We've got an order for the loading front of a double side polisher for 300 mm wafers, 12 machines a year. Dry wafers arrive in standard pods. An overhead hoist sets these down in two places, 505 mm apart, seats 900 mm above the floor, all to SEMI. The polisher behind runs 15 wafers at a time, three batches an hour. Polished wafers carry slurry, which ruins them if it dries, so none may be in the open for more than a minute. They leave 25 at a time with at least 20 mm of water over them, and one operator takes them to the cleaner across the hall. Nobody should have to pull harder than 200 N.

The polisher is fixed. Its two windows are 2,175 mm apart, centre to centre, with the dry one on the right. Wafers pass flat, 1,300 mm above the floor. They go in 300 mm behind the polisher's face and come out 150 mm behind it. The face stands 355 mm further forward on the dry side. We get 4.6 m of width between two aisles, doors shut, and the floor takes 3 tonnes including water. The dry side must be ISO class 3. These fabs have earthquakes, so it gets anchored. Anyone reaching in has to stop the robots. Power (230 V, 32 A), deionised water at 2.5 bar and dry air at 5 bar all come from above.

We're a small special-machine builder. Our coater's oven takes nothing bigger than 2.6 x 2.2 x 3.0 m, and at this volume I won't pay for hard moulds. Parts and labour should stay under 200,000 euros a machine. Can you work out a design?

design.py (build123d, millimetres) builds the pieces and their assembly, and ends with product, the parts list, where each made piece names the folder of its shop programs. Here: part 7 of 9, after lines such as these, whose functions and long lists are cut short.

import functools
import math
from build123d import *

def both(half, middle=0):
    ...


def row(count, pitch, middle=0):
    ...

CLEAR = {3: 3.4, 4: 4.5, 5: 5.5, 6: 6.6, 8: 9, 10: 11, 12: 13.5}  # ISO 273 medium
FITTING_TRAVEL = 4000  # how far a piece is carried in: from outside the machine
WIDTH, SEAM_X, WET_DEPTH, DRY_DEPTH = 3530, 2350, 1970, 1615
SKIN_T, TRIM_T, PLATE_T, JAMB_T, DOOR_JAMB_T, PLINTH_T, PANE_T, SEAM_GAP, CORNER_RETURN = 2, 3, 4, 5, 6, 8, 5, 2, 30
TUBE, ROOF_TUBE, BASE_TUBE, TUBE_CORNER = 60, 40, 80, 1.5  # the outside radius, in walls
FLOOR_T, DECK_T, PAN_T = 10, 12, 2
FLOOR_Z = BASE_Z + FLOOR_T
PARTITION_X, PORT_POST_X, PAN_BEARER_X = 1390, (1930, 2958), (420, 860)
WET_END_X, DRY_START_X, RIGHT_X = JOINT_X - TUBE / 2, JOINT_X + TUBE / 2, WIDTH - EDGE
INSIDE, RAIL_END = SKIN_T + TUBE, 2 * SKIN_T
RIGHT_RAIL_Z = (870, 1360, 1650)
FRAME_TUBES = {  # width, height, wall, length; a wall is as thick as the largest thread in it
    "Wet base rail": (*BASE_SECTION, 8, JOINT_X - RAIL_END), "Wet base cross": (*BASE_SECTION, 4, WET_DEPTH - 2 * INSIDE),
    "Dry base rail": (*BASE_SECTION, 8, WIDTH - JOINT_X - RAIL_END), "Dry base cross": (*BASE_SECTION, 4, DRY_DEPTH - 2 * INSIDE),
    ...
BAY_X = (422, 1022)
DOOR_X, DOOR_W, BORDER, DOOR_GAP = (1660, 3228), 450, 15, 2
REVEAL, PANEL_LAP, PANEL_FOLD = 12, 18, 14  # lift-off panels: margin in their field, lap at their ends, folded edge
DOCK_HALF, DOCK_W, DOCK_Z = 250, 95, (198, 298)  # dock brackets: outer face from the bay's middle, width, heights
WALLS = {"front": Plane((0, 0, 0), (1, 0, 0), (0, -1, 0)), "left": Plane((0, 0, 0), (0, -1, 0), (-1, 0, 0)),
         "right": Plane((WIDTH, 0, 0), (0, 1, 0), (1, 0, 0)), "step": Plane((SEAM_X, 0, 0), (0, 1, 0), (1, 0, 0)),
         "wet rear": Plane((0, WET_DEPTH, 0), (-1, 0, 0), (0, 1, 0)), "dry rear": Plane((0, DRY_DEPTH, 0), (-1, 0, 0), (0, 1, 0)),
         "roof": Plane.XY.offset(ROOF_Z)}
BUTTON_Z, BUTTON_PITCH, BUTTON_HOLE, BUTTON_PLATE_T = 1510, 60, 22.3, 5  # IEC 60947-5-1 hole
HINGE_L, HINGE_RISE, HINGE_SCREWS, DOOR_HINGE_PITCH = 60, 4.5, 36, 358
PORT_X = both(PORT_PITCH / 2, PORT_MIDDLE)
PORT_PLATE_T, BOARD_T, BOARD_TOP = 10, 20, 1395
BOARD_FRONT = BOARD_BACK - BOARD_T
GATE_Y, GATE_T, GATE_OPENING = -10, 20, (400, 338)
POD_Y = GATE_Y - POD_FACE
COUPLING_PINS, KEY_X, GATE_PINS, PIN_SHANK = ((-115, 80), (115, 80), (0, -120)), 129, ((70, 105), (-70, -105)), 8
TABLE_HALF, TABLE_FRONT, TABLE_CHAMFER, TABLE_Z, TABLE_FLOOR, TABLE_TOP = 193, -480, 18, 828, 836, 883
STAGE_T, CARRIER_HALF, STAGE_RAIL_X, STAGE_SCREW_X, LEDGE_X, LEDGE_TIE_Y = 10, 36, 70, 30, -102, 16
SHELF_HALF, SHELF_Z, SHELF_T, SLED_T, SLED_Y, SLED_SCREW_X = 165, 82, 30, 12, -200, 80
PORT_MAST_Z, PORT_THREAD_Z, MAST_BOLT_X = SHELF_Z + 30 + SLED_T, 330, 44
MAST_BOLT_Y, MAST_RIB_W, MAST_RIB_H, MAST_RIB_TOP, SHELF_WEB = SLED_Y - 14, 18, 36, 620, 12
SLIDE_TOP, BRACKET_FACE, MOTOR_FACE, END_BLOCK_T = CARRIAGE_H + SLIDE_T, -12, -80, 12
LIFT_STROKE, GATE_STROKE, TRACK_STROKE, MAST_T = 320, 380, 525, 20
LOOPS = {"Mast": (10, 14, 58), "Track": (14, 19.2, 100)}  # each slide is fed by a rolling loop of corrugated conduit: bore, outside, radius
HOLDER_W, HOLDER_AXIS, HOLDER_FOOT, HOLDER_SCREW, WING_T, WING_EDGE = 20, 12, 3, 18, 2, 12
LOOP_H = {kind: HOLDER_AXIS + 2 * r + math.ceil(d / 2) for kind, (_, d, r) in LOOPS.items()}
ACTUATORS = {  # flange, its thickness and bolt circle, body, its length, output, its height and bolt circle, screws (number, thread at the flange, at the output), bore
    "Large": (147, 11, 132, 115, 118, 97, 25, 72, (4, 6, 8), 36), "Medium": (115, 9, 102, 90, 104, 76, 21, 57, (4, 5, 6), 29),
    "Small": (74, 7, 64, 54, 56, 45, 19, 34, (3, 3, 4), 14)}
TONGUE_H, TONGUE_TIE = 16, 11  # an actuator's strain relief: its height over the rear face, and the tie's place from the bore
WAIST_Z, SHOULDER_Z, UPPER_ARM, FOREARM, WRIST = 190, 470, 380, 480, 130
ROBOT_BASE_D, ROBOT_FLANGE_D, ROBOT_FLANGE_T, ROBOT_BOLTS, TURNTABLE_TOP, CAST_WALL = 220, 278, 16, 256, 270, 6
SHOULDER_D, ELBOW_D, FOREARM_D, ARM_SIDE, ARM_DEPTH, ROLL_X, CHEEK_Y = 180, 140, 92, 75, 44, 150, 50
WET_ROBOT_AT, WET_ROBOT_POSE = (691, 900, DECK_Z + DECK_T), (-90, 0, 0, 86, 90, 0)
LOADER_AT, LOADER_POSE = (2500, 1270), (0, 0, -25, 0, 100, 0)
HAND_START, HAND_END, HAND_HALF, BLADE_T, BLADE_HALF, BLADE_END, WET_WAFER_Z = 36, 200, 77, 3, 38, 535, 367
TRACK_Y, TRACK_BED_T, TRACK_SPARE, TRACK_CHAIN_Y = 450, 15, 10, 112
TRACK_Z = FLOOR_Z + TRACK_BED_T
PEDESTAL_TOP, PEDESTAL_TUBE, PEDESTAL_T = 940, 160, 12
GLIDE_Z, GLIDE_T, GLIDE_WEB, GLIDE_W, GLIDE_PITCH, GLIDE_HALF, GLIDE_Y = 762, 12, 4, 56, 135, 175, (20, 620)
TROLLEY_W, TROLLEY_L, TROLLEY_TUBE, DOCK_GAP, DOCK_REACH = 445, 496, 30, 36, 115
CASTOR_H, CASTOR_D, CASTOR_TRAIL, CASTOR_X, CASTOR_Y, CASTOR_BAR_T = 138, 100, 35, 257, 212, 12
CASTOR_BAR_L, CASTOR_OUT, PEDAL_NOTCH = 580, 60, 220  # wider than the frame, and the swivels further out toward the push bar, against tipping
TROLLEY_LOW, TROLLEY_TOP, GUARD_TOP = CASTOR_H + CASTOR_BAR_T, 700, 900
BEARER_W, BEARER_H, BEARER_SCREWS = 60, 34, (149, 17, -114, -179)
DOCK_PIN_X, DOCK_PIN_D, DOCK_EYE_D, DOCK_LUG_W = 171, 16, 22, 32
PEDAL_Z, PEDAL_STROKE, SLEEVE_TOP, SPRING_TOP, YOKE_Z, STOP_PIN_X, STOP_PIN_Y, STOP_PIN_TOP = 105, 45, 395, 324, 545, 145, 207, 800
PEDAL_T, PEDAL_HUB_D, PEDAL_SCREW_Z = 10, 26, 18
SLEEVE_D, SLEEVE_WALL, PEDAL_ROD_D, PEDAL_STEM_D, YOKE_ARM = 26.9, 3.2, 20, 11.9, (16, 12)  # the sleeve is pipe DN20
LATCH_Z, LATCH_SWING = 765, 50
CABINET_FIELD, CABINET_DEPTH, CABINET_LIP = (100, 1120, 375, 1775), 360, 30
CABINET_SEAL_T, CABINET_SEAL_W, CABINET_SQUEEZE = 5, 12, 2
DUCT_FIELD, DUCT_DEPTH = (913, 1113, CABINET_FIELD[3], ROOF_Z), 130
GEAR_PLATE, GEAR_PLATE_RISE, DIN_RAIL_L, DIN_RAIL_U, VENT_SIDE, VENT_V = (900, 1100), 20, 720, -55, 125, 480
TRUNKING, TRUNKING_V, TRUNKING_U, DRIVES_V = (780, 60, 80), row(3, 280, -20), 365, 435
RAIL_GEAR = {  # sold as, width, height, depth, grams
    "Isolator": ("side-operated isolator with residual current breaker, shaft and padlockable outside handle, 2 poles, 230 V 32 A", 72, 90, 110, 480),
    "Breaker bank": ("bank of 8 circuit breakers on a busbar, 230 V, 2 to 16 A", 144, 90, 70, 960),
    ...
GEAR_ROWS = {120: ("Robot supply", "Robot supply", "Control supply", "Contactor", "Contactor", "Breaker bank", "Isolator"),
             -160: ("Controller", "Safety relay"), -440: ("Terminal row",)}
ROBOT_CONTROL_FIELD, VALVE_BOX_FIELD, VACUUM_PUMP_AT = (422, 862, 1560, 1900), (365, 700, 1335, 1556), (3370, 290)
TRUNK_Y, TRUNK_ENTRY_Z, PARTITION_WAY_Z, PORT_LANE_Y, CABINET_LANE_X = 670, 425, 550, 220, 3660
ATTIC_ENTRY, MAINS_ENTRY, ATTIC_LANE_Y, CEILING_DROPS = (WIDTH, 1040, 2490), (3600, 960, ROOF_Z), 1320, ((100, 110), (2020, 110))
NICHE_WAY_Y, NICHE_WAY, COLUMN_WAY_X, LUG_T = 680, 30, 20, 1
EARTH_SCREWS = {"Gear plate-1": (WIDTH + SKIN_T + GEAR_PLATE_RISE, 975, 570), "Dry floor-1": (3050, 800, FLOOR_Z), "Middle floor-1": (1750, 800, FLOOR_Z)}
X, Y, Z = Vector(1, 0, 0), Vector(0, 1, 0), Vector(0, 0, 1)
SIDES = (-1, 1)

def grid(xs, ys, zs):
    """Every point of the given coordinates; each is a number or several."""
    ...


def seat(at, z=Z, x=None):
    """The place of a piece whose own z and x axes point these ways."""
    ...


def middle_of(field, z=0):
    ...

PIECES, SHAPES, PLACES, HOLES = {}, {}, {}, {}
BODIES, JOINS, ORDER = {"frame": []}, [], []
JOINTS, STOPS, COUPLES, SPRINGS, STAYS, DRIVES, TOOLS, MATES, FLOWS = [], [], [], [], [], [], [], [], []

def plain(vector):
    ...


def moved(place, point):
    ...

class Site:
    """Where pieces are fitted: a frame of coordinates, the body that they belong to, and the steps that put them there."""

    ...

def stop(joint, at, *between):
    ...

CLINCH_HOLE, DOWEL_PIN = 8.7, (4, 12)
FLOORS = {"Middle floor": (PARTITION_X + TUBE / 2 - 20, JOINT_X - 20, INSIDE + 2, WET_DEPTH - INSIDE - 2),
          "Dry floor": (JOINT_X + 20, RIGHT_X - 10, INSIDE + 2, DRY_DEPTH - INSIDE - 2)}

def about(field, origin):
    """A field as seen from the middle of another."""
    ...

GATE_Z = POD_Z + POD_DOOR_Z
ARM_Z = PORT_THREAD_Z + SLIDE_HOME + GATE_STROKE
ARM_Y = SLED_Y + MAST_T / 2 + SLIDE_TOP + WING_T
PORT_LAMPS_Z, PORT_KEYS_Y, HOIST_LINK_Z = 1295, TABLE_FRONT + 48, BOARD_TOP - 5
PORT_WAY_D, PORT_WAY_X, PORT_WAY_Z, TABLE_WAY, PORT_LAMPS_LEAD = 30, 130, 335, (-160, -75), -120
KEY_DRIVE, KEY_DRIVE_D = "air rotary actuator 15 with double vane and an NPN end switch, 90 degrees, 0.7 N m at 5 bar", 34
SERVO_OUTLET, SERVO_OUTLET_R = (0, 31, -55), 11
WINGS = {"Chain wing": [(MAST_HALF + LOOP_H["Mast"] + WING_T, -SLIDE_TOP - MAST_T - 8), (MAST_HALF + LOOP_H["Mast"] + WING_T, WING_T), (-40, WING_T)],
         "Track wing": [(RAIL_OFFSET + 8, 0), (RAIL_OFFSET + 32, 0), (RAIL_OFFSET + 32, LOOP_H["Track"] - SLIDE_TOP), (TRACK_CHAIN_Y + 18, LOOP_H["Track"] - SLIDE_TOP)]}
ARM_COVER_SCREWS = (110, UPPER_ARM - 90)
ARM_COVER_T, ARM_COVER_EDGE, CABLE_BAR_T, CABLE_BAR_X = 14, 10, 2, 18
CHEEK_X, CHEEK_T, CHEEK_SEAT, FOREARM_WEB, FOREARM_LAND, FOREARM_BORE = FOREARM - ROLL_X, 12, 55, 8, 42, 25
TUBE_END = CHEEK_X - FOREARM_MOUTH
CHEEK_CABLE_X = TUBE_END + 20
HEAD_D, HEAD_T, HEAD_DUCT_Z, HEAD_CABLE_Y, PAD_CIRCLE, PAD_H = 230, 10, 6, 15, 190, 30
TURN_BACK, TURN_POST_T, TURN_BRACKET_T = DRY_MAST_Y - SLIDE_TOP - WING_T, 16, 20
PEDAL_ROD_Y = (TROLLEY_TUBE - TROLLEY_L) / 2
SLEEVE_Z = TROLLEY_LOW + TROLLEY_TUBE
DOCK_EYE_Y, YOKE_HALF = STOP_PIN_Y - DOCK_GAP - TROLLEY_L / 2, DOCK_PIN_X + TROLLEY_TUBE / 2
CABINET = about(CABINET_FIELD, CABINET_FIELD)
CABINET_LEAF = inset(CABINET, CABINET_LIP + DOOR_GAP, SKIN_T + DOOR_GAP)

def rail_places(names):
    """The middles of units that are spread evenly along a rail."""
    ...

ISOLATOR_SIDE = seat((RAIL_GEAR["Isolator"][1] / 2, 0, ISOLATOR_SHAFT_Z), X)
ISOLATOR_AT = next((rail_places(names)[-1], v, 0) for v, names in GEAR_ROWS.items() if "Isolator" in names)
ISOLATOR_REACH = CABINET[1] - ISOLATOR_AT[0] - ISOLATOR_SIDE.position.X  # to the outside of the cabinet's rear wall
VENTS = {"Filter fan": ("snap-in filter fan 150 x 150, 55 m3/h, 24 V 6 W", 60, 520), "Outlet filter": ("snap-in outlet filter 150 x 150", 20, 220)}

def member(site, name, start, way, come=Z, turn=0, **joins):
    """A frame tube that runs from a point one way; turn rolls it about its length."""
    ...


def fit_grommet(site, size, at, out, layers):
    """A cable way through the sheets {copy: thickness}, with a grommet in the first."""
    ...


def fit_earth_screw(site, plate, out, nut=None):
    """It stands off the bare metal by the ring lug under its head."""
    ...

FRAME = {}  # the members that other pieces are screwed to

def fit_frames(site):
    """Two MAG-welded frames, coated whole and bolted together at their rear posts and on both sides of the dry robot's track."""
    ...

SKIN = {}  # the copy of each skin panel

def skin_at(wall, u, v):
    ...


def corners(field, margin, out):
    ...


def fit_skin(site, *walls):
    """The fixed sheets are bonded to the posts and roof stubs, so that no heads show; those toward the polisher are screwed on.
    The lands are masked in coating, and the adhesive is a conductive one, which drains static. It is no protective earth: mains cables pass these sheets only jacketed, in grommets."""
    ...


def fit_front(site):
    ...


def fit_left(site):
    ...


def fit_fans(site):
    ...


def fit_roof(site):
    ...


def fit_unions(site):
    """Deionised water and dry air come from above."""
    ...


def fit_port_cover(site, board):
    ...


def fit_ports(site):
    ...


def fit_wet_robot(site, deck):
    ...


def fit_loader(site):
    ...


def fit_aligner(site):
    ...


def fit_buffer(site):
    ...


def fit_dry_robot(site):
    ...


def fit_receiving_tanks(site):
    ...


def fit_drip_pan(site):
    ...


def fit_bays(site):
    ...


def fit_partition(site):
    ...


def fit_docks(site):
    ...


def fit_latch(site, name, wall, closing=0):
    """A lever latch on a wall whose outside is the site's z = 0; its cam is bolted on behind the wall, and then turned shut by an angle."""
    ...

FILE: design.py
def fit_castor(site, name, kind, bar):
    fork = site.joint(f"{name} swivel", "hinge", (0, 0, CASTOR_H - 6), Z) if kind == "Swivel" else site
    hub = (0, -CASTOR_TRAIL * (kind == "Swivel"), CASTOR_D / 2)
    parts = [fork.copy(f"{kind} castor fork"), fork.joint(f"{name} wheel", "hinge", hub, X).copy(f"{kind} castor wheel", hub)]
    site.step(parts + [site.copy("Castor stem", (0, 0, CASTOR_H))] if kind == "Swivel" else parts, -Z)
    if kind == "Fixed":
        site.bolt(6, grid(0, both(25), CASTOR_H - 4), Z, {parts[0]: 4}, bar, 8)
    else:
        site.hole(bar, "tapped", 12, (0, 0, CASTOR_H), Z, CASTOR_BAR_T)


def fit_trolley_ring(site, z, front, posts=()):
    x, y = (TROLLEY_W - TROLLEY_TUBE) / 2, -PEDAL_ROD_Y
    ends = [member(site, front, (-TROLLEY_W / 2, -y, z), X, weld=posts[::2])]
    sides = [member(site, "Trolley side rail", (u, TROLLEY_TUBE / 2 - y, z), Y, weld=ends) for u in both(x)]
    return ends + [member(site, "Trolley end rail", (-TROLLEY_W / 2, y, z), X, weld=[*sides, *posts[1::2]])], sides


def fit_trolley(site):
    site = site.at((BAY_X[0], -DOCK_GAP - TROLLEY_L / 2, 0))
    cart = site.joint("trolley", "slide", (0, TROLLEY_L / 2, sum(DOCK_Z) / 2), -Y, (0, 600), lifts_off=True, comes_out=True).aside("trolley")  # past the dock it rolls anywhere
    low, _ = fit_trolley_ring(cart, TROLLEY_LOW + TROLLEY_TUBE / 2, "Trolley pedal rail")
    bars = [cart.put(f"{end} castor bar", (0, y, CASTOR_H), -Z, weld=rail) for end, y, rail in zip(("Front", "Rear"), both(CASTOR_Y), low)]
    posts = [member(cart, "Trolley post", at, Z, weld=low[at[1] > 0]) for at in grid(both((TROLLEY_W - TROLLEY_TUBE) / 2), both(-PEDAL_ROD_Y), SLEEVE_Z)]

    column = cart.at((0, PEDAL_ROD_Y, 0))  # the pedal draws down two pins that keep the tank on the trolley
    sleeve = column.put("Pedal sleeve", (0, 0, SLEEVE_Z), weld=low[0])
    spring = column.put("Pedal spring", (0, 0, SLEEVE_Z))
    yoke = column.joint("tank stop", "slide", (0, 0, SLEEVE_TOP), Z, (-PEDAL_STROKE, 0)).aside("yoke")
    stem = yoke.put("Pedal rod")
    arm = yoke.put("Yoke arm", (0, -PEDAL_ROD_Y, YOKE_Z), weld=stem)
    gusset = yoke.put("Yoke gusset", (0, PEDAL_ROD_D / 2, YOKE_Z - 6), -Z, weld=[arm, stem])
    bar = yoke.put("Yoke bar", (-YOKE_HALF, STOP_PIN_Y - PEDAL_ROD_Y, YOKE_Z), weld=arm)
    for x in both(STOP_PIN_X):
        yoke.put("Stop pin", (x, STOP_PIN_Y - PEDAL_ROD_Y, YOKE_Z + TROLLEY_TUBE / 2), weld=bar)
    yoke.put("Dock pin", seat((DOCK_PIN_X, STOP_PIN_Y - PEDAL_ROD_Y, YOKE_Z - TROLLEY_TUBE / 2), -Z), -Z, weld=bar)
    cart.bring(yoke, Z)
    foot = column.on(yoke.body)
    pedal = foot.put("Pedal", (0, 0, PEDAL_Z), -Z)
    cross = (PEDAL_HUB_D / 2, 0, PEDAL_Z + PEDAL_SCREW_Z)
    foot.hole(stem, "clear", CLEAR[3], cross, -X, PEDAL_HUB_D)
    foot.bolt(3, [cross], -X, {pedal: PEDAL_HUB_D / 2}, pedal, PEDAL_HUB_D / 2)  # through the stem into the hub's far wall
    SPRINGS.append({"copy": spring, "from": [cart.body, column.point((0, 0, SLEEVE_Z))], "to": [yoke.body, column.point((0, 0, SPRING_TOP))]})
    stop(yoke.body, 0, pedal, bars[0])
    stop(yoke.body, -PEDAL_STROKE, gusset, sleeve)

    high, sides = fit_trolley_ring(cart, TROLLEY_TOP - TROLLEY_TUBE / 2, "Trolley end rail", posts)
    cart.put("Push bar", (0, -TROLLEY_L / 2, TROLLEY_TOP - TROLLEY_TUBE / 2), -Y, weld=high[0])
    guard = cart.put("Trolley tray", (0, 0, TROLLEY_TOP), weld=high + sides)
    for side in SIDES:
        z = GLIDE_Z - BEARER_H / 2
        bearer = cart.put("Trolley bearer", Pos(side * (TROLLEY_W / 2 - SKIN_T - BEARER_W / 2), 0, z) * Rot(0, 90 - 90 * side, 0))
        cart.screw(5, grid(side * TROLLEY_W / 2, BEARER_SCREWS, z), -side * X, {guard: SKIN_T}, bearer, 18)
    fit_latch(cart.at(seat((0, -TROLLEY_L / 2, LATCH_Z), -Y)), "tank latch", guard)
    for side, hand in zip(SIDES, ("left", "right")):
        fit_castor(cart.at((side * (CASTOR_X - 8), 4 - CASTOR_Y - CASTOR_OUT, 0)), f"front {hand}", "Swivel", bars[0])
        fit_castor(cart.at((side * CASTOR_X, CASTOR_Y, 0)), f"rear {hand}", "Fixed", bars[1])
    site.bring(cart, -Y)
    stop(cart.body, 0, posts[3], FRAME["dock", BAY_X[0]])


def fit_supplies(site):
    """Robot controller and valves hang on the right rails; the vacuum pump stands under them."""
    rails = site.at(WALLS["right"].location * Pos(0, 0, -INSIDE))
    for name, field, rail, z in (("Robot controller", ROBOT_CONTROL_FIELD, RIGHT_RAIL_Z[2], RIGHT_RAIL_Z[2]), ("Valve terminal", VALVE_BOX_FIELD, RIGHT_RAIL_Z[1], RIGHT_RAIL_Z[1] + 15)):
        box = rails.put(name, Pos(middle_of(field)) * Rot(0, 180, 0), [-Z * 20, X * FITTING_TRAVEL])
        rails.screw(6, grid((field[0] - 12, field[1] + 12), z, -3), Z, {box: 3}, FRAME["right", rail], 7, then=[Y * 100, Z * FITTING_TRAVEL])
    pump = site.put("Vacuum pump", (*VACUUM_PUMP_AT, FLOOR_Z), [Z * 40, -X * 100, Y * FITTING_TRAVEL])
    site.at(VACUUM_PUMP_AT).bolt(6, grid(-15, both(48), FLOOR_Z + 5), -Z, {pump: 5}, FRAME["Dry floor"], 8)
    for floor in FLOORS:
        fit_earth_screw(site, FRAME[floor], Z)


def fit_main_switch(site, shell):
    """The isolator is worked and padlocked from outside; its shaft goes in through the wall."""
    site.hole(shell, "clear", BUTTON_HOLE, (0, 0, ISOLATOR_REACH), -Z, SKIN_T)
    pair = ["Isolator-1", site.joint("main switch", "hinge", (0, 0, -15), Z, (0, 90)).put("Isolator handle")]
    JOINTS[-1]["holds_by"] = pair
    for end in (0, 90):
        stop("main switch", end, *pair)


def fit_cabinet(site):
    face = site.at(WALLS["right"].location)
    fit_grommet(site, "Large", ATTIC_ENTRY, X, {SKIN["Right upper panel"]: SKIN_T})
    bench = face.at(middle_of(CABINET_FIELD)).aside("cabinet")
    shell, rebate = bench.put("Cabinet shell"), bench.at((0, 0, CABINET_DEPTH - PANEL_FOLD - CABINET_SEAL_T + CABINET_SQUEEZE))
    jamb = rebate.put("Cabinet jamb", way=Y, weld=shell)
    ends = [bench.put(name, (0, side * (CABINET[3] - SKIN_T / 2), 0), side * Y, weld=shell) for name, side in zip(("Cabinet bottom", "Cabinet end"), SIDES)]
    duct, outside = bench.put("Cable duct", middle_of(about(DUCT_FIELD, CABINET_FIELD), DUCT_DEPTH), weld=ends[1]), Site(steps=bench.steps)
    outside.hole(duct, "clear", 25, MAINS_ENTRY, -Z, SKIN_T)
    gear = bench.at((0, 0, SKIN_T + GEAR_PLATE_RISE))
    panel = gear.aside("gear plate")
    plate, earth = panel.put("Gear plate", weld=shell), Site(seat(EARTH_SCREWS["Gear plate-1"], -X), steps=panel.steps)
    earth.hole(plate, "clear", CLINCH_HOLE, (0, 0, 0), Z, PLATE_T)
    nut = earth.put("Clinch nut", (0, 0, PLATE_T), press=plate)
    gear.bring(panel, Z)
    outside.put("Mains gland", MAINS_ENTRY, snap=duct)
    for v, names in GEAR_ROWS.items():
        rail = gear.put("Hat rail", (DIN_RAIL_U, v, 0))
        gear.screw(4, grid(both(DIN_RAIL_L / 2 + 10, DIN_RAIL_U), v, 1), -Z, {rail: 1}, plate)
        for name, u in zip(names, rail_places(names)):
            gear.put(name, (u, v, 0), snap=rail)
    for u in both(90, -200):
        gear.screw(4, grid(u, both(95, DRIVES_V), 3), -Z, {gear.put("Servo drive", (u, DRIVES_V, 0)): 3}, plate)
    for v in TRUNKING_V:
        gear.put("Wiring duct", (DIN_RAIL_U, v, 0), glue=plate)
    gear.put("Riser duct", Pos(TRUNKING_U, TRUNKING_V[1]) * Rot(0, 0, 90), glue=plate)
    for name, v in zip(VENTS, both(VENT_V)):
        bench.put(name, seat((CABINET[1], v, CABINET_DEPTH * 2 / 3), X), X, snap=shell)
    fit_main_switch(gear.at(ISOLATOR_AT).at(ISOLATOR_SIDE), shell)
    rebate.put("Cabinet seal", glue=jamb)
    face.bring(bench, Z)
    for z in RIGHT_RAIL_Z[::2]:
        face.bolt(6, grid(both(475, middle_of(CABINET_FIELD)[0]), z + 10, SKIN_T), -Z, {shell: SKIN_T, skin_at("right", CABINET_FIELD[0], z): SKIN_T}, FRAME["right", z], 8)
    fit_earth_screw(site, plate, X, nut)
    fit_grommet(site, "Large", (WIDTH + SKIN_T, TRUNK_Y, TRUNK_ENTRY_Z), X, {shell: SKIN_T, SKIN["Right lower panel"]: SKIN_T})


def fit_cabinet_door(site):
    front = site.at(WALLS["right"].location * Pos(middle_of(CABINET_FIELD, CABINET_DEPTH)))
    pin = CABINET_LEAF[1] + DOOR_GAP / 2
    swing = front.joint("cabinet door", "hinge", (pin, 0, HINGE_RISE), Y, (0, 90), holds_by="hand", after={"cabinet latch": LATCH_SWING})
    door = swing.put("Cabinet door")
    for v in both(500):
        pair = front.unit("Hinge frame leaf", "Hinge door leaf", swing.body, Pos(pin, v))
        JOINS.extend([[pair[0], "Cabinet shell-1", "weld"], [pair[1], door, "weld"]])  # the leaves are welded on before coating, and the door is hung on their pins
    fit_latch(swing.at(Pos(CABINET_LEAF[0] + 80, 0, 0) * Rot(0, 0, 180)), "cabinet latch", door, LATCH_SWING)
    stop(swing.body, 90, *pair)


MACHINE = Site()
fit_frames(MACHINE)
fit_drip_pan(MACHINE)
fit_partition(MACHINE)
fit_bays(MACHINE)
fit_wet_robot(MACHINE, FRAME["deck"])
fit_receiving_tanks(MACHINE)
fit_supplies(MACHINE)
fit_loader(MACHINE)
fit_aligner(MACHINE)
fit_buffer(MACHINE)
fit_dry_robot(MACHINE)
fit_front(MACHINE)
fit_left(MACHINE)
fit_skin(MACHINE, "right", "step", "wet rear", "dry rear")
fit_unions(MACHINE)
fit_fans(MACHINE)
fit_ports(MACHINE)
fit_cabinet(MACHINE)
WIRED_AFTER = ORDER[-1]["put"][0]  # roof, port covers and cabinet door are still off
fit_roof(MACHINE)
for number, port_x in enumerate(PORT_X, 1):
    fit_port_cover(MACHINE.at((port_x, 0, 0)), f"Port backboard-{number}")
fit_cabinet_door(MACHINE)
fit_docks(MACHINE)
fit_trolley(MACHINE)


# ---------------------------------------------------------------- harnesses
PLUGS = {"M12 power": (18, 9, 46), "M8": (11, 7, 30), "M12": (15, 9, 40), "M17": (21, 10, 52), "M23": (28, 12, 64),  # socket's bore and depth, plug's length
         "ferrule": (0, 0, 5), "spring": (0, 0, 2), "ring": (0, 0, 11), "USB-A": (0, 0, 24), "JST VH": (0, 0, 5.5), "JST PH": (0, 0, 3)}
CORE_COLOURS = ("brown", "white", "blue", "black", "grey", "pink", "violet", "orange", "red", "green")
WIRE_D = {"6 mm2": 4.8, "2.5 mm2": 3.7, "1.5 mm2": 3, "0.5 mm2": 1.7, "AWG18 PTFE": 1.6, "AWG22 PTFE": 1.2}
WIRE_COLOURS = {"PE": "green-yellow", "N": "light blue", "L": "black", "+": "red", "VIN": "red", "GND": "blue", "": "white"}  # by the start of the net's name
PLUG_PINS = (3, 4, 5, 6, 8)
IDLE_NETS = ("PE", "can_", "PLC_", "encoder")  # earth and data cores carry none of their cable's load
TERMINAL_PITCH, POWER_PITCH, TIE_PITCH, TIE_SHARED, BRANCH_LEAD, LOOSE_LENGTH, LOOP_SPARE = 4.2, 8, 300, 45, 80, 190, 40
TIE_WALLS = {"Dry floor": FLOOR_T, "Middle floor": FLOOR_T, "Robot deck": DECK_T, "Port shelf": SHELF_T, "Port table": TABLE_FLOOR - TABLE_Z, "Port mast": MAST_T,
             "Gear plate": PLATE_T, "Cable bar": CABLE_BAR_T, "Forearm": CAST_WALL, "Loader head": HEAD_T, "Turn post": TURN_POST_T, "Keyboard niche": SKIN_T,
             **dict.fromkeys(WINGS, WING_T),
             **{rail: FRAME_TUBES[rail][2] for rail in ("Sill rail", "Shelf rail", "Right rail")}}
TIE_BARS, TIE_HOLE = (*(f"{size} actuator case" for size in ACTUATORS), "Door arm"), 5
FLOOR_BEARERS = (PARTITION_X, *PORT_POST_X, WET_END_X, DRY_START_X)
HARNESSES = []


def own(copy):
    """The site whose axes are a copy's own."""
    piece, _, number = copy.rpartition("-")
    return Site(PLACES[piece][int(number) - 1])


def rounded(corners, radius):
    """Points along a path whose corners are rounded."""
    points = corners[:1]
    for a, b, c in zip(corners, corners[1:], corners[2:]):
        u, v = (a - b).normalized(), (c - b).normalized()
        turn = math.radians(180 - u.get_angle(v))
        leg = min(radius * math.tan(turn / 2), (points[-1] - b).length, (c - b).length / (1 if c is corners[-1] else 2))
        points += [b + u * leg, b + (u + v).normalized() * (leg * math.tan(turn / 4)), b + v * leg] if turn > 0.1 else [b]
    return [point for before, point in zip(points, points[1:]) if min((point - before).length, (point - corners[-1]).length) > 3]


class Station:
    """An end or a hold of a harness; one on a surface stands off it by half the bundle."""

    def __init__(self, name, entry, at, off=Vector()):
        self.name, self.entry, self.foot, self.off, self.section, self.nets = name, entry, Vector(at), off, 0, []
        self.single, self.across = False, 0  # single: each core has a terminal of its own; across: over a conduit

    @property
    def at(self):
        return self.foot + self.off * ((self.across or 1.2 * math.sqrt(self.section)) / 2 + 0.5)


class Lane:
    """A straight way along a face, leading away from the source; a place on it is given by its x, y or z."""

    def __init__(self, loom, copy, on, off, along):
        self.loom, self.copy, self.off, self.ties = loom, copy, off, {}
        self.sign = sum(along)
        self.axis = along * self.sign
        self.zero = on - self.axis * on.dot(self.axis)

    def __call__(self, place):
        """The tie at a place, or the next that is free of the floor's bearers."""
        for x in FLOOR_BEARERS if self.axis.X and self.copy in ("Dry floor-1", "Middle floor-1") else ():
            place = x + math.copysign(TUBE * 2 / 3, place - x) if abs(place - x) < TUBE * 2 / 3 else place
        place = next((near for near in self.ties if abs(near - place) < TIE_SHARED), place)
        if place not in self.ties:
            self.ties[place] = self.loom.tie(self.copy, self.zero + self.axis * place, self.off, self.axis)
        return self.ties[place]

    def branch(self, *via, lead=BRANCH_LEAD, rise=10, **words):
        """A run that leaves a tie and turns off to its first corner or station."""
        place = (via[0].at if isinstance(via[0], Station) else Vector(via[0])).dot(self.axis)
        self.loom.run(self(round(place - self.sign * lead)), self.zero + self.axis * place + self.off * rise, *via, **words)

    def close(self):
        places = sorted(self.ties)
        for a, b in zip(places, places[1:]):
            spans = math.ceil((b - a) / TIE_PITCH)
            self.loom.run(*(self(round(a + (b - a) * k / spans)) for k in range(spans + 1)))


class Harness:
    """A tree of runs between ends and holds, and the wires, cables and hoses that go through it."""

    def __init__(self, name, after, origin=(0, 0, 0)):
        self.origin = Vector(origin)  # of its holds and corners
        self.entry = {"name": name, "after": after, "ends": {}, "holds": {}, "runs": [], "wires": [], "cables": []}
        self.runs, self.lines, self.rows, self.lanes, self.tied, self.plugs = [], [], [], [], [], []

    def station(self, kind, name, entry, at, off=Vector()):
        name = f"{name} {sum(other.startswith(name + ' ') for other in self.entry[kind]) + 1}"
        self.entry[kind][name] = entry
        return Station(name, entry, at, off)

    def end(self, copy, by, at, out, along=None, pitch=TERMINAL_PITCH, bore=0, depth=8, sunk=True):
        """A socket, a lead, or a row of terminals or hose ports, given in the copy's own axes."""
        site, (d, deep, length) = own(copy), next((sizes for family, sizes in PLUGS.items() if by.startswith(family)), (0, 0, 0))
        end = self.station("ends", copy.rpartition("-")[0].lower(), {"on": copy, "by": by, "at": site.point(at), "out": site.way(out)}, site.point(Vector(at) + out * length))
        self.plugs += [end] * (d > 0)
        if d and sunk:
            site.hole(copy, "round socket", d + 0.5, at, -out, deep + 0.5)
        if along:
            end.entry.update(row=site.way(along), **({"pitch": pitch} if bore else {}))
            self.rows += [(end, Vector(at), out, along, bore, depth)] * (bore > 0)
        return end

    def terminals(self, copy, at, out, pitch=TERMINAL_PITCH):
        return self.end(copy, "ferrule", at, out, X, pitch, 3 if pitch < 8 else 5)

    def ports(self, copy, at, out, along=X, pitch=12, d=4, depth=8):
        return self.end(copy, "fitting", at, out, along, pitch, d, depth)

    def header(self, board, ref, u, v):
        end = self.station("ends", ref, {"board": board, "ref": ref, "keyed": "label", "fitted_in_place": True}, own(board).point((u, v, 22 if ref in ("J1", "J4", "J5") else 12)))
        end.entry["out"] = own(board).way(Z)
        return end

    def tie(self, copy, at, off, along, wall=0, bar=False):
        """A tie on a point of a copy's surface: it goes through two holes in a wall, round a bar, or through a mount that is bonded on."""
        piece = copy.rpartition("-")[0]
        wall = TIE_WALLS.get(piece, wall)
        held = {"tie": copy} if wall or bar or piece in TIE_BARS else {"by": "glue", "on": copy}
        tie = self.station("holds", "tie", {**held, "along": plain(Vector(along))}, self.origin + at, Vector(off))
        self.tied += [(tie, wall)] * (wall > 0)
        return tie

    def own_tie(self, copy, at, off, along):
        return self.tie(copy, Vector(own(copy).point(at)) - self.origin, own(copy).way(off), own(copy).way(along))

    def ties(self, copy, first, last, off, count=2):
        first, span = Vector(first), Vector(last) - Vector(first)
        return [self.tie(copy, first + span * (k / (count - 1)), off, span.normalized()) for k in range(count)]

    def fork(self, at, along):
        """A loose breakout."""
        return self.station("holds", "fork", {"along": plain(along)}, self.origin + at)

    def splice(self, name, at, along):
        """Where lines divide: a push-in Y piece for each hose, or a sealed crimp for each core"""
        return self.station("ends", name, {"by": "splice", "at": plain(self.origin + at), "along": plain(along)}, self.origin + at)

    def lane(self, copy, on, off, along):
        self.lanes.append(Lane(self, copy, Vector(on), off, along))
        return self.lanes[-1]

    def run(self, *via, slack=0, bend=None, inside=None, **words):
        """Stations in turn, with the corners of the way between them; a number beside an end is the straight length there."""
        via = [self.origin + item if isinstance(item, (tuple, Vector)) else item for item in via]
        for k, end in ((1, via[0]), (-2, via[-1])):
            if isinstance(via[k], int) and "out" in end.entry:
                via[k] = end.at + Vector(end.entry["out"]) * via[k]
        stations = [k for k, item in enumerate(via) if isinstance(item, Station)]
        words.update({"in": inside} if inside else {})
        self.runs += [{"ends": (via[j], via[k]), "corners": via[j + 1:k], "slack": slack, "bend": bend, "words": words, "section": 0, "lines": 0} for j, k in zip(stations, stations[1:])]

    def rolling_loop(self, holder, wing, stroke):
        """The conduit from a holder in the middle of a stroke to the wing on the slide; gives its fixed and its moving hold."""
        bore, d, r = LOOPS[kind := holder.split()[0]]
        site, gone = own(holder), moved(own(holder).place.inverse(), own(wing).place.position).X
        fixed = self.station("holds", "holder", {"by": holder, "along": site.way(X)}, site.point(Z * HOLDER_AXIS))
        moving = self.tie(wing, Vector(site.point((gone, 0, LOOP_H[kind]))) - self.origin, site.way(-Z), site.way(X))
        moving.across = d
        corners = grid((gone + stroke / 2) / 2 + LOOP_SPARE + r, 0, (HOLDER_AXIS, HOLDER_AXIS + 2 * r))
        self.run(fixed, *(Vector(site.point(at)) - self.origin for at in corners), moving, bend=r, cover=f"conduit {bore}")
        return fixed, moving

    @staticmethod
    def pin(end, net):
        if net not in end.nets or end.single:
            end.nets.append(net)
        return str(len(end.nets) - end.nets[::-1].index(net))

    def wires(self, ends, size, nets, amps=0.1):
        """Single wires, looped from each end to the next."""
        for a, b in zip(ends, ends[1:]):
            for net in nets.split():
                colour = next(colour for start, colour in WIRE_COLOURS.items() if net.startswith(start))
                self.entry["wires"].append([net, f"{a.name}.{self.pin(a, net)}", f"{b.name}.{self.pin(b, net)}", f"{size} {colour}", amps])
                self.lines.append((a, b, WIRE_D[size]))

    def cable(self, a, b, nets, mm2=0.25, amps=0.1, kind="cable", d=0):
        nets = nets.split()
        d = d or round(1.2 + math.sqrt(len(nets) + 0.5) * (0.7 + 1.9 * math.sqrt(mm2)), 1)  # over the jacket
        cores = [[net, self.pin(a, net), self.pin(b, net), "green-yellow" if net == "PE" else "blue" if net[0] == "N" else colour,
                  0.1 if net.startswith(IDLE_NETS) else amps] for net, colour in zip(nets, CORE_COLOURS)]
        self.entry["cables"].append({"kind": f"{len(nets)}x{mm2} {kind}", "d": d, "from": a.name, "to": b.name, "cores": cores})
        self.lines.append((a, b, d))

    def pair(self, ends, nets, kind="cable"):
        """A twisted pair of PTFE wires for a data bus, looped from each end to the next."""
        for a, b in zip(ends, ends[1:]):
            self.cable(a, b, nets, 0.34, kind=f"twisted pair {kind}", d=2 * WIRE_D["AWG22 PTFE"])

    def hoses(self, a, b, nets, d=4, bore=2.5):
        for net in nets.split():
            self.entry["cables"].append({"kind": f"PU hose {d}x{bore}", "d": d, "from": a.name, "to": b.name, "cores": [[net, self.pin(a, net), self.pin(b, net), "blue", 0]]})
            self.lines.append((a, b, d))

    def way(self, a, b, came=None):
        """The runs from one station to another."""
        for run in self.runs:
            if run is not came and a in run["ends"]:
                other = run["ends"][run["ends"][0] is a]
                if rest := [run] * (other is b) or self.way(other, b, run):
                    return rest + [run] * (other is not b)

    def close(self):
        """Works out the bundles and the cut lengths, and drills the terminals and ports."""
        for lane in self.lanes:
            lane.close()
        for a, b, d in self.lines:
            for run in self.way(a, b):
                run["section"] += d * d
                run["lines"] += 1
                for station in run["ends"]:
                    station.section = max(station.section, run["section"])
        for run in self.runs:
            a, b = run["ends"]
            points = rounded([a.at, *map(Vector, run["corners"]), b.at], run["bend"] or 35 + 2.5 * math.sqrt(run["section"]))
            length = sum((q - p).length for p, q in zip([a.at, *points], [*points, b.at]))
            taut = not points and all(station.name.startswith("tie") for station in (a, b))  # pulled straight before it is tied
            cut = round(length + 0.1 + run["slack"], 1) if taut else math.ceil(length * (1.015 if points else 1.002) + run["slack"])
            self.entry["runs"].append({"via": [a.name, cut, *([round(v, 1) for v in point] for point in points), b.name],
                                       **({"cover": "ties"} if run["lines"] > 3 and length > LOOSE_LENGTH and "in" not in run["words"] else {}), **run["words"]})
            for station in (a, b):
                if station.name in self.entry["holds"]:
                    station.entry["at"] = [round(v, 1) for v in station.at]
        for end, at, out, along, bore, depth in self.rows:
            for step in row(len(end.nets), end.entry["pitch"]):
                own(end.entry["on"]).hole(end.entry["on"], "port" if end.entry["by"] == "fitting" else "terminal", bore, at + along * step, -out, depth)
        for tie, wall in self.tied:
            for step in both(5 * math.ceil(0.1 * math.sqrt(tie.section) + 0.2)):
                MACHINE.hole(tie.entry["tie"], "clear", TIE_HOLE, tie.foot + tie.off.cross(Vector(tie.entry["along"])) * step, -tie.off, wall)
        for plug in self.plugs:
            plug.entry.update(by=f"{plug.entry['by']} {min(pins for pins in PLUG_PINS if pins >= len(plug.nets))}", keyed="label")
        HARNESSES.append(self.entry)


ROBOT_SUPPLY, ROBOT_BUS, ROBOT_AIR_AT = "+48V GND", "can_h can_l", (0, 62)
ROBOT_NETS = f"{ROBOT_SUPPLY} {ROBOT_BUS}"
ARM_AMPS = 9  # the controller plans the moves of a six-axis arm within this current, and its fuse opens above it
ROBOT_SEATS = {"wet": ("Robot deck-1", Vector(WET_ROBOT_AT), "grip_in grip_out"), "loader": ("Loader seat-1", Vector(*LOADER_AT, PEDESTAL_TOP), "loader_vacuum")}


def fitted_after(copy, *stations):
    """These ends and holds are made at another step than the rest of their harness."""
    for station in stations:
        station.entry["after"] = copy


def actuator_socket(loom, case, side=1):
    """Its housing is pushed onto the crimped wires once they are through the hollow shafts."""
    _, _, _, body, length, *_, bore = ACTUATORS[case.split()[0]]
    socket = loom.end(case, "JST VH 4", (side * (body + bore) / 4, 0, -length), -Z, Y)
    socket.entry.update(fitted_in_place=True, keyed="label")
    return socket


def actuator_tie(loom, case):
    *_, length, _, _, _, _, bore = ACTUATORS[case.split()[0]]
    return loom.own_tie(case, (0, bore / 2 + TONGUE_TIE, -length - TONGUE_H), -Z, Y)


def servo_socket(loom, number, out):
    """Motor, brake and encoder share one hybrid cable, whose plug is rated 630 V and has a leading earth contact; the angled socket is turned toward it."""
    return loom.end(f"Servo case-{number}", "M17", Vector(SERVO_OUTLET) + out * SERVO_OUTLET_R, out, sunk=False)


def seat_ports(loom, name, out):
    """A robot's hoses are parted at the plate that it stands on."""
    plate, top, _ = ROBOT_SEATS[name]
    return loom.ports(plate, top + ROBOT_AIR_AT - own(plate).place.position - Z * DECK_T * (out.Z < 0), out, depth=DECK_T)

def wire_robot(name, n):
    """Supply and bus are looped from joint to joint through the hollow shafts, with the tool's lines beside them; each actuator is plugged and tied before it goes onto its seat."""
    loom = Harness("Wet robot" if name == "wet" else "Loader", f"Robot base-{n}")
    cases = [f"Large actuator case-{2 * n - 1}", f"Large actuator case-{2 * n}", f"Medium actuator case-{n}", *(f"Small actuator case-{3 * n - k}" for k in (2, 1, 0))]
    base, shoulder, upper, elbow, forearm, wrist = (own(f"{piece}-{n}").point for piece in ("Robot base", "Robot shoulder", "Upper arm", "Robot elbow", "Forearm", "Robot wrist"))
    joints, air = [actuator_socket(loom, case) for case in cases], seat_ports(loom, name, Z)
    ties = {k: actuator_tie(loom, cases[k]) for k in (0, 1, 2, 4)}
    bar = [loom.own_tie(f"Cable bar-{n}", (CABLE_BAR_X, 0, z), Y, Z) for z in both(65, sum(ARM_COVER_SCREWS) / 2)]
    tube = loom.own_tie(f"Forearm-{n}", (TUBE_END - 75, FOREARM_D / 2 - CAST_WALL + 0.5, 0), -Y, X)

    def run(*via, bend=24, **words):
        loom.run(*via, bend=bend, **words)
    for k, tie in ties.items():
        length = ACTUATORS[cases[k].split()[0]][4]
        run(tie, own(cases[k]).point((2, 2, -length - TONGUE_H - 7)), 19, joints[k], bend=12)
    run(air, 51, ties[0], bend=28, slack=5)  # pushed in while the robot hangs over its plate
    run(ties[0], base((0, 0, 51)), shoulder((0, 0, -170)), shoulder((0, 15, -70)), shoulder((0, 88, -70)), ties[1], bend=28)
    run(ties[1], shoulder((0, 88, 0)), upper((0, -39, 0)), upper((CABLE_BAR_X, -39, 85)), bar[0], bend=28, slack=52)
    run(*bar)
    run(bar[1], upper((CABLE_BAR_X, -39, UPPER_ARM - 75)), upper((0, -39, UPPER_ARM)), elbow((0, 71, 0)), ties[2], bend=28, slack=62)
    run(ties[2], elbow((54, 71, 0)), elbow((54, 0, 0)), forearm((60, 0, 0)), forearm((130, 36, 0)), tube, bend=28, slack=28)
    run(ties[2], elbow((54, 71, 8)), elbow((45, 40, 32)), elbow((58, 17, 12)), joints[3], bend=18, slack=10)
    run(tube, forearm((TUBE_END - 50, 34, 0)), forearm((CHEEK_CABLE_X, 0, 0)), forearm((CHEEK_CABLE_X, -98, 0)), forearm((CHEEK_X, -98, 0)), wrist((-3, 48, 0)), ties[4], bend=32, slack=18, cover="white sleeve")

    def round_the_wrist(y):
        """One turn behind the actuator takes up the twist and lets the next one be drawn out."""
        return ties[4], *map(wrist, ((35, 47, 0), (26, y, -29), (-29, y, -29), (-29, y, 29), (24, y, 29), (33, 34, 8)))
    run(*round_the_wrist(50), wrist((33, 17, 4)), joints[5])
    loom.wires(joints, "AWG18 PTFE", ROBOT_SUPPLY, ARM_AMPS)
    loom.pair(joints, ROBOT_BUS, "robot cable")
    if name == "wet":
        tool = loom.ports("Grip cylinder-1", (0, 0, -45), -Z, pitch=8, depth=5)
        grommet, reed = own("Hand grommet-1"), lead(loom, "Grip cylinder-1", (0, 9, -45), -Z)
        seal = loom.station("holds", "grommet", {"by": "Hand grommet-1", "along": grommet.way(Z)}, grommet.point((0, 0, -4)))
        run(*round_the_wrist(66), wrist((34, 0, 0)), wrist((WRIST + 6, 0, 0)), grommet.point((0, 0, -19)), seal, bend=20, slack=12)
        for end in (tool, reed):
            run(seal, end)
        fitted_after("Grip cylinder-1", seal, tool, reed)
        switch = loom.end(cases[0], "spring", (-16, 50, -ACTUATORS["Large"][4]), -Z, X, 3.5, 2, 5)
        run(ties[0], 21, switch, bend=12)
        loom.wires([switch, reed], "AWG22 PTFE", "gripped gripped_return")
    else:
        tool, head = loom.end("Vacuum fitting-1", "fitting", (0, 0, 17), Z), own("Loader head-1").point
        fork = loom.fork(head((0, 1, -HAND_START - 20)), own("Loader head-1").way(Z))
        run(*round_the_wrist(66), wrist((34, 0, 0)), fork, bend=20, slack=6)
        run(fork, tool)
        hub = loom.own_tie("Loader head-1", (0, 38, HEAD_T), Z, Y)
        run(fork, head((0, 4.5, -29)), head((0, HEAD_CABLE_Y, -16)), head((0, HEAD_CABLE_Y, HEAD_T + 6)), hub, bend=10)
        cameras = [loom.end(f"Loader camera-{k}", "spring", (-side * 15, 0, 4), -side * X, Y, 3.5, 2, 5) for k, side in enumerate(SIDES, 1)]
        for camera, side in zip(cameras, SIDES):
            fitted_after(camera.entry["on"], camera)
            run(hub, head((0, 55, 13)), head((side * 40, 55, 13)), head((side * 80, 0, 13)), loom.own_tie("Loader head-1", (side * 110, 0, HEAD_T), Z, X), camera, bend=20)
        loom.wires([joints[5], *cameras], "AWG18 PTFE", ROBOT_SUPPLY)  # behind the arm's fuse, so of the arm's size
        loom.pair([joints[5], *cameras], ROBOT_BUS, "robot cable")
    loom.hoses(air, tool, ROBOT_SEATS[name][2])
    loom.close()


PORT_HEADERS = {"J1": (-48, -68), "J2": (-40, 47), "J3": (-40, 3), "J4": (22, -68), "J5": (44, -68), "J6": (59, -12.5), "J7": (-48.5, 68), "J8": (-35.5, 68),
                "J9": (17.5, 68), "J10": (30.5, 68), "J11": (46, 68), "J12": (59, 56), "J13": (-22.5, 68)}
PORT_AIR_AT, PORT_AIR = (-130, 362), "clamp_on clamp_off keys_on keys_off"


def port_header(loom, n, ref):
    return loom.header(f"Port board-{n}", ref, *PORT_HEADERS[ref])


def wire_port(n):
    side = ("Left", "Right")[n - 1]
    loom, board, table, shelf = Harness(f"{side} port", f"Door arm-{n}", (PORT_X[n - 1], 0, 0)), f"Port backboard-{n}", f"Port table-{n}", f"Port shelf-{n}"
    lane, wall, way_x = -45, BOARD_FRONT - 7, TABLE_WAY[0]
    spine = [loom.tie(board, (lane, BOARD_FRONT, z), -Y, Z, BOARD_T * (z > 300)) for z in (670, 590, 490, 360, 312, 170)]
    plugs = {ref: port_header(loom, n, ref) for ref in PORT_HEADERS if ref not in ("J1", "J4", "J6")}
    for ref, (k, rise, out) in {"J7": (1, -25, 60), "J8": (1, -25, 52), "J13": (1, -36, 48), "J2": (1, -25, 45), "J9": (1, -25, 38), "J12": (1, -25, 35), "J10": (2, 22, 45), "J11": (2, 22, 52), "J3": (3, 40, 60), "J5": (4, 40, 50)}.items():
        loom.run(spine[k], spine[k].foot - loom.origin + (0, -7, rise), out, plugs[ref], bend=22)
    air = loom.ports(board, (PORT_AIR_AT[0], BOARD_FRONT, PORT_AIR_AT[1]), -Y, depth=BOARD_T)
    loom.run(air, 70, (-90, -98, 255), (lane, wall, 262), spine[4], bend=25)

    floor, carrier = loom.tie(table, (way_x, -150, TABLE_FLOOR), Z, Y), loom.tie(f"Stage carrier-{n}", (LEDGE_X, POD_Y + LEDGE_TIE_Y, 872), -X, Y, bar=True)
    loom.run(floor, (way_x, -70, 850), (way_x, -72, 780), (lane, wall, 730), *spine, bend=30)
    loom.run(floor, (way_x, -240, 843), (LEDGE_X - 6, -240, 872), carrier, bend=30)
    pods = [loom.end(f"Proximity sensor-{4 * n - k}", "lead", (-3, 0, -21), -X) for k in (1, 0)]
    clamp = loom.ports(f"Key actuator case-{3 * n - 2}", (0, KEY_DRIVE_D / 2, -15), Y, Z, 7, depth=6)
    loom.run(pods[0], (LEDGE_X - 6, -118, 876), carrier, bend=20)
    across = loom.ties(f"Stage carrier-{n}", (10, POD_Y + CARRIER_HALF, 874), (-55, POD_Y + CARRIER_HALF, 874), Y)
    loom.run(pods[1], 20, (30, -137, 874), *across, (-80, -125, 874), (LEDGE_X - 11, -125, 874), carrier, bend=20)
    loom.run(clamp, 27, (LEDGE_X - 6, -74, 874), carrier, bend=20)
    stage, keys = loom.end(f"Stepper case-{2 * n}", "lead", (21, 0, -30), X), loom.end(f"Port keys-{n}", "JST PH 4", (0, 0, 0), -Z, X)
    front, nose = loom.tie(table, (-174, -300, TABLE_FLOOR), Z, Y), loom.tie(table, (-90, PORT_KEYS_Y, TABLE_FLOOR), Z, X)
    loom.run(stage, 40, (-80, -351, 840), (-174, -351, 840), front, (-174, -190, 841), floor)
    loom.run(keys, 42, nose, (-174, PORT_KEYS_Y, 840), front, bend=25)
    fitted_after(f"@{side.lower()} port stage drive", floor, carrier, *across, front, nose)
    for end in (clamp, keys):
        fitted_after(end.entry["on"], end)
    homes = [loom.end(f"Proximity sensor-{4 * n - k}", "lead", (0, 0, -24), -Z) for k in (2, 3)]
    loom.run(homes[0], 20, (-10, -272, 801), (-40, -272, 825), (-110, -272, 825), *loom.ties(table, (-110, -235, TABLE_Z), (-110, -130, TABLE_Z), -Z),
             (-110, -60, 825), (lane, wall, 730), spine[0], bend=18)

    low = [loom.tie(shelf, (-20, -300, SHELF_Z), Z, X), *loom.ties(shelf, (-110, -240, SHELF_Z), (-110, -110, SHELF_Z), Z)]
    sled, service = loom.end(f"Stepper case-{2 * n - 1}", "lead", (21, 0, -30), X), loom.end(f"Service socket-{n}", "lead", (0, 0, -24), -Z)
    loom.run(sled, 20, (10, -300, 87), low[0], (-110, -300, 87), *low[1:], (-110, -60, 87), (lane, wall, 120), spine[5], bend=30)
    loom.run(homes[1], 18, (MAST_BOLT_X, MAST_BOLT_Y, 49), (MAST_BOLT_X, MAST_BOLT_Y, 98), (MAST_BOLT_X, -259, 86), (MAST_BOLT_X, -296, 86), low[0], bend=14)
    loom.run(service, 30, (-110, -306, 200), (-110, -300, 87), low[1])

    mast, (fixed, moving) = loom.ties(f"Port mast-{n}", (2, SLED_Y - MAST_T / 2, 340), (2, SLED_Y - MAST_T / 2, 600), -Y, 3), loom.rolling_loop(f"Mast conduit holder-{n + 1}", f"Chain wing-{n + 1}", GATE_STROKE)
    loom.run(spine[4], (lane, wall, 235), (-110, -80, 180), (-110, -272, 190), (2, -272, 225), (2, -217, 295), mast[0], bend=45)
    loom.run(*mast, (2, -217, 660), (66, -217, 660), (66, SLED_Y, 610), fixed, bend=30)
    arm_ties = [loom.tie(f"Door arm-{n}", (0, -70, ARM_Z + 22), Z, Y), loom.tie(f"Door arm-{n}", (15, 21, 880), X, Z)]
    wing, door = loom.tie(f"Chain wing-{n + 1}", (90, ARM_Y, 760), Y, X), loom.tie(f"Port door-{n}", (0, GATE_Y + GATE_T, GATE_Z - 10), Y, Z)
    loom.run(moving, (180, SLED_Y, 800), (165, -128, 800), (122, -137, 760), wing, bend=28)
    loom.run(wing, (50, -134, 762), (0, -115, 797), arm_ties[0], (0, -4, 790), (22, 2, 820), (20, 21, 850), arm_ties[1], (21, 21, 1012), (0, 15, 1036), door, bend=22)
    latches = [loom.ports(f"Key actuator case-{3 * n - k}", (way * KEY_DRIVE_D / 2, 0, -15), way * X, Z, 7, depth=6) for k, way in ((1, 1), (0, -1))]
    tee, split = loom.splice("Y piece", (0, 25, GATE_Z + 45), Z), loom.splice("splice", (0, 14, GATE_Z + 85), Z)
    for end in (tee, split):
        end.entry["body"] = f"{side.lower()} port door"
        loom.run(door, end)
    switches = [lead(loom, f"Key actuator case-{3 * n - k}", (0, KEY_DRIVE_D / 2, -8), Y) for k in (1, 0)]
    for latch, switch, way in zip(latches, switches, SIDES):
        loom.run(tee, (0, 25, GATE_Z + 80), (way * 62, 25, GATE_Z + 80), 50, latch, bend=28)
        loom.run(split, (0, 14, GATE_Z + 115), loom.tie(f"Port door-{n}", (way * 55, GATE_Y + GATE_T, GATE_Z + 115), Y, X), (way * KEY_X, 16, GATE_Z + 115), switch, bend=22)
    mapping, locked = lead(loom, f"Mapping sensor-{n}", (0, -30, -6), -Y), lead(loom, f"Key actuator case-{3 * n - 2}", (-KEY_DRIVE_D / 2, 0, -16), -X)
    loom.run(split, mapping)
    loom.run(locked, 10, (-42, -136, 874), across[1], bend=18)
    for axis, motor, ref in (("STAGE", stage, "J2"), ("SLED", sled, "J3")):
        loom.cable(plugs[ref], motor, " ".join(f"{axis}_{coil}" for coil in ("B2", "B1", "A1", "A2")), amps=1.2)
    for net, sensor, ref in (("POD_L", pods[0], "J7"), ("POD_R", pods[1], "J8"), ("STAGE_HOME", homes[0], "J9"), ("SLED_HOME", homes[1], "J10"), ("CLAMP", locked, "J13")):
        loom.cable(plugs[ref], sensor, f"+24V {net}_IN GND", 0.08, kind="robot cable")
    loom.cable(plugs["J12"], keys, "KEY3_IN KEY2_IN KEY1_IN GND", 0.08)
    loom.cable(plugs["J5"], service, "SERVICE_A SERVICE_B GND", 0.14, kind="screened cable")
    loom.hoses(air, clamp, "clamp_on clamp_off")
    loom.cable(plugs["J11"], split, "+24V MAP_IN LATCH_L_IN LATCH_R_IN GND", 0.08, kind="robot cable")
    for net, sensor in zip(("MAP", "LATCH_L", "LATCH_R"), (mapping, *switches)):
        loom.cable(split, sensor, f"+24V {net}_IN GND", 0.08)
    for a, b in ((air, tee), (tee, latches[0]), (tee, latches[1])):
        loom.hoses(a, b, "keys_on keys_off")
    loom.close()

    loom = Harness(f"{side} port lamps", f"@{side.lower()} port", loom.origin)
    lamps, plug = loom.end(f"Port lamps-{n}", "lead", (PORT_LAMPS_LEAD, 0, 0), -Z), port_header(loom, n, "J6")
    loom.run(lamps, 14, (PORT_LAMPS_LEAD, -14, 1250), (-130, 6, 1248), (-214, 6, 1248), *loom.ties("Port plate-1", (-214, SKIN_T, 1200), (-214, SKIN_T, 400), Y, 7), (-214, 6, 340),
             (-124, 15, 340), (-124, -70, 340), 45, plug, bend=12, cover="sleeve")
    loom.cable(plug, lamps, " ".join(["+24V", *(f"LAMP{k + 1}_OUT" for k in range(8))]), 0.08, kind="PTFE cable", d=3.4)
    loom.close()


BUS_NETS, SERVO_NETS = "+24V GND PLC_A PLC_B", "U{0} V{0} W{0} PE brake{0} brake{0}_return encoder{0}_a encoder{0}_b"
CURTAIN_NETS = ("+24V GND", "+24V GND safe_bays_1 safe_bays_2")  # sender and receiver
TERMINAL_GROUPS, TERMINALS_USED = [], {}


def next_terminals(piece, width):
    """The middle of the next free terminals along a unit on a rail."""
    start = TERMINALS_USED.get(piece, TERMINAL_PITCH - RAIL_GEAR[piece][1] / 2)
    TERMINALS_USED[piece] = start + width
    return start + width / 2


def gear_terminals(loom, copy, side, u=0, pitch=TERMINAL_PITCH):
    """A row of terminals in the top or the bottom of a unit on a rail."""
    _, _, height, depth, _ = RAIL_GEAR[copy.rpartition("-")[0]]
    return loom.terminals(copy, (u, side * height / 2, min(0.4 * depth, 30)), side * Y, pitch)


def to_terminal_row(lane, *field, **way):
    """Field cables (end, nets, mm2, amps) end side by side under the terminal row, each core on a terminal of its own."""
    u = next_terminals("Terminal row", TERMINAL_PITCH * sum(len(nets.split()) for _, nets, *_ in field))
    group = gear_terminals(lane.loom, "Terminal row-1", -1, u)
    group.single = True
    lane.branch(group.at - Z * 50, group, rise=25, bend=70, **way)
    for end, *cable in field:
        lane.loom.cable(group, end, *cable)
    TERMINAL_GROUPS.append((u, group.nets))


def lead(loom, copy, at, out):
    return loom.end(copy, "lead", at, out)


def earth_lug(loom, plate, out):
    screw, at = FRAME["earth", plate], Vector(EARTH_SCREWS[plate])
    return loom.station("ends", "earth", {"on": screw, "by": "ring M6", "at": plain(at), "out": plain(out), "row": own(screw).way(Z)}, at + out * PLUGS["ring"][2])


def wire_dry_robot(loom, lane):
    """Gives the socket of its first actuator, the fitting of its grip, and its lift's servo."""
    y, bed, mast = TRACK_Y - TRACK_CHAIN_Y, "Track bed-1", "Robot mast-1"
    track_in, track_out = loom.rolling_loop("Track conduit holder-1", "Track wing-1", TRACK_STROKE)
    lift_in, lift_out = loom.rolling_loop("Mast conduit holder-1", "Chain wing-1", LIFT_STROKE)
    lane.branch((2900, y, TRACK_Z + 6), *loom.ties(bed, (2800, y, TRACK_Z), (2560, y, TRACK_Z), Z), (2530, y, TRACK_Z + 7), (2490, y, TRACK_Z + HOLDER_AXIS + 1), track_in)
    saddle, post = loom.tie("Track slide-1", (2745, 470, TRACK_Z + SLIDE_TOP), Z, Y), loom.tie("Turn post-1", (2662, 514, 520), -Y, X)
    loom.run(track_out, (2790, y, 407), (2775, 390, 300), (2745, 425, 246), saddle, bend=35)
    loom.run(saddle, (2745, 520, 246), (2790, 603, 270), (2745, 603, 340), *loom.ties(mast, (2730, 598, 400), (2730, 598, 640), Y), (2730, 604, 750), (2637, 606, 750), (2637, 588, 660), lift_in, bend=35)
    loom.run(lift_out, (2523, 588, 520), (2523, 509, 520), post, bend=35)
    first, onward, second = (actuator_socket(loom, f"Small actuator case-{n}", side) for n, side in ((7, 1), (7, -1), (8, 1)))
    grip, axis = loom.end("Vacuum fitting-3", "fitting", (0, 0, 17), Z), Vector(PORT_X[1], TRACK_Y, 0)
    loom.run(post, (2712, 509, 520), (2712, TRACK_Y, 540), first, bend=30)
    loom.run(post, (2697, 509, 520), axis + (2, 2, 550), axis + (2, 2, 720), grip, bend=25)
    loom.run(onward, 22, axis + (-2, -2, 597), axis + (-2, -2, 724), axis + (-18, 0, 724), axis + (-30, -17, 710), 19, second, bend=9)
    loom.wires([onward, second], "AWG22 PTFE", ROBOT_NETS, 1.5)
    fitted_after("Turn drum-1", second)  # plugged before it is lowered into the drum
    fitted_after(grip.entry["on"], grip)
    servo = servo_socket(loom, 5, -X)
    loom.run(track_out, (2810, y, 407), (2810, 420, 300), (2800, servo.at.Y, servo.at.Z), servo, bend=55)
    return first, grip, servo


def into_column(lane, at, *ends):
    """Runs from the floor through a pedestal's column and seat."""
    x, y = at
    x += COLUMN_WAY_X
    foot = lane.loom.tie(lane.copy, (x, y - 160, FLOOR_Z), Z, Y)
    lane.branch(foot)
    for *corners, end in ends:
        lane.loom.run(foot, (x, y - 125, FLOOR_Z + 5), (x, y - 110, FLOOR_Z + 80), (at[0], end.at.Y, FLOOR_Z + 80), *corners, end, bend=40)
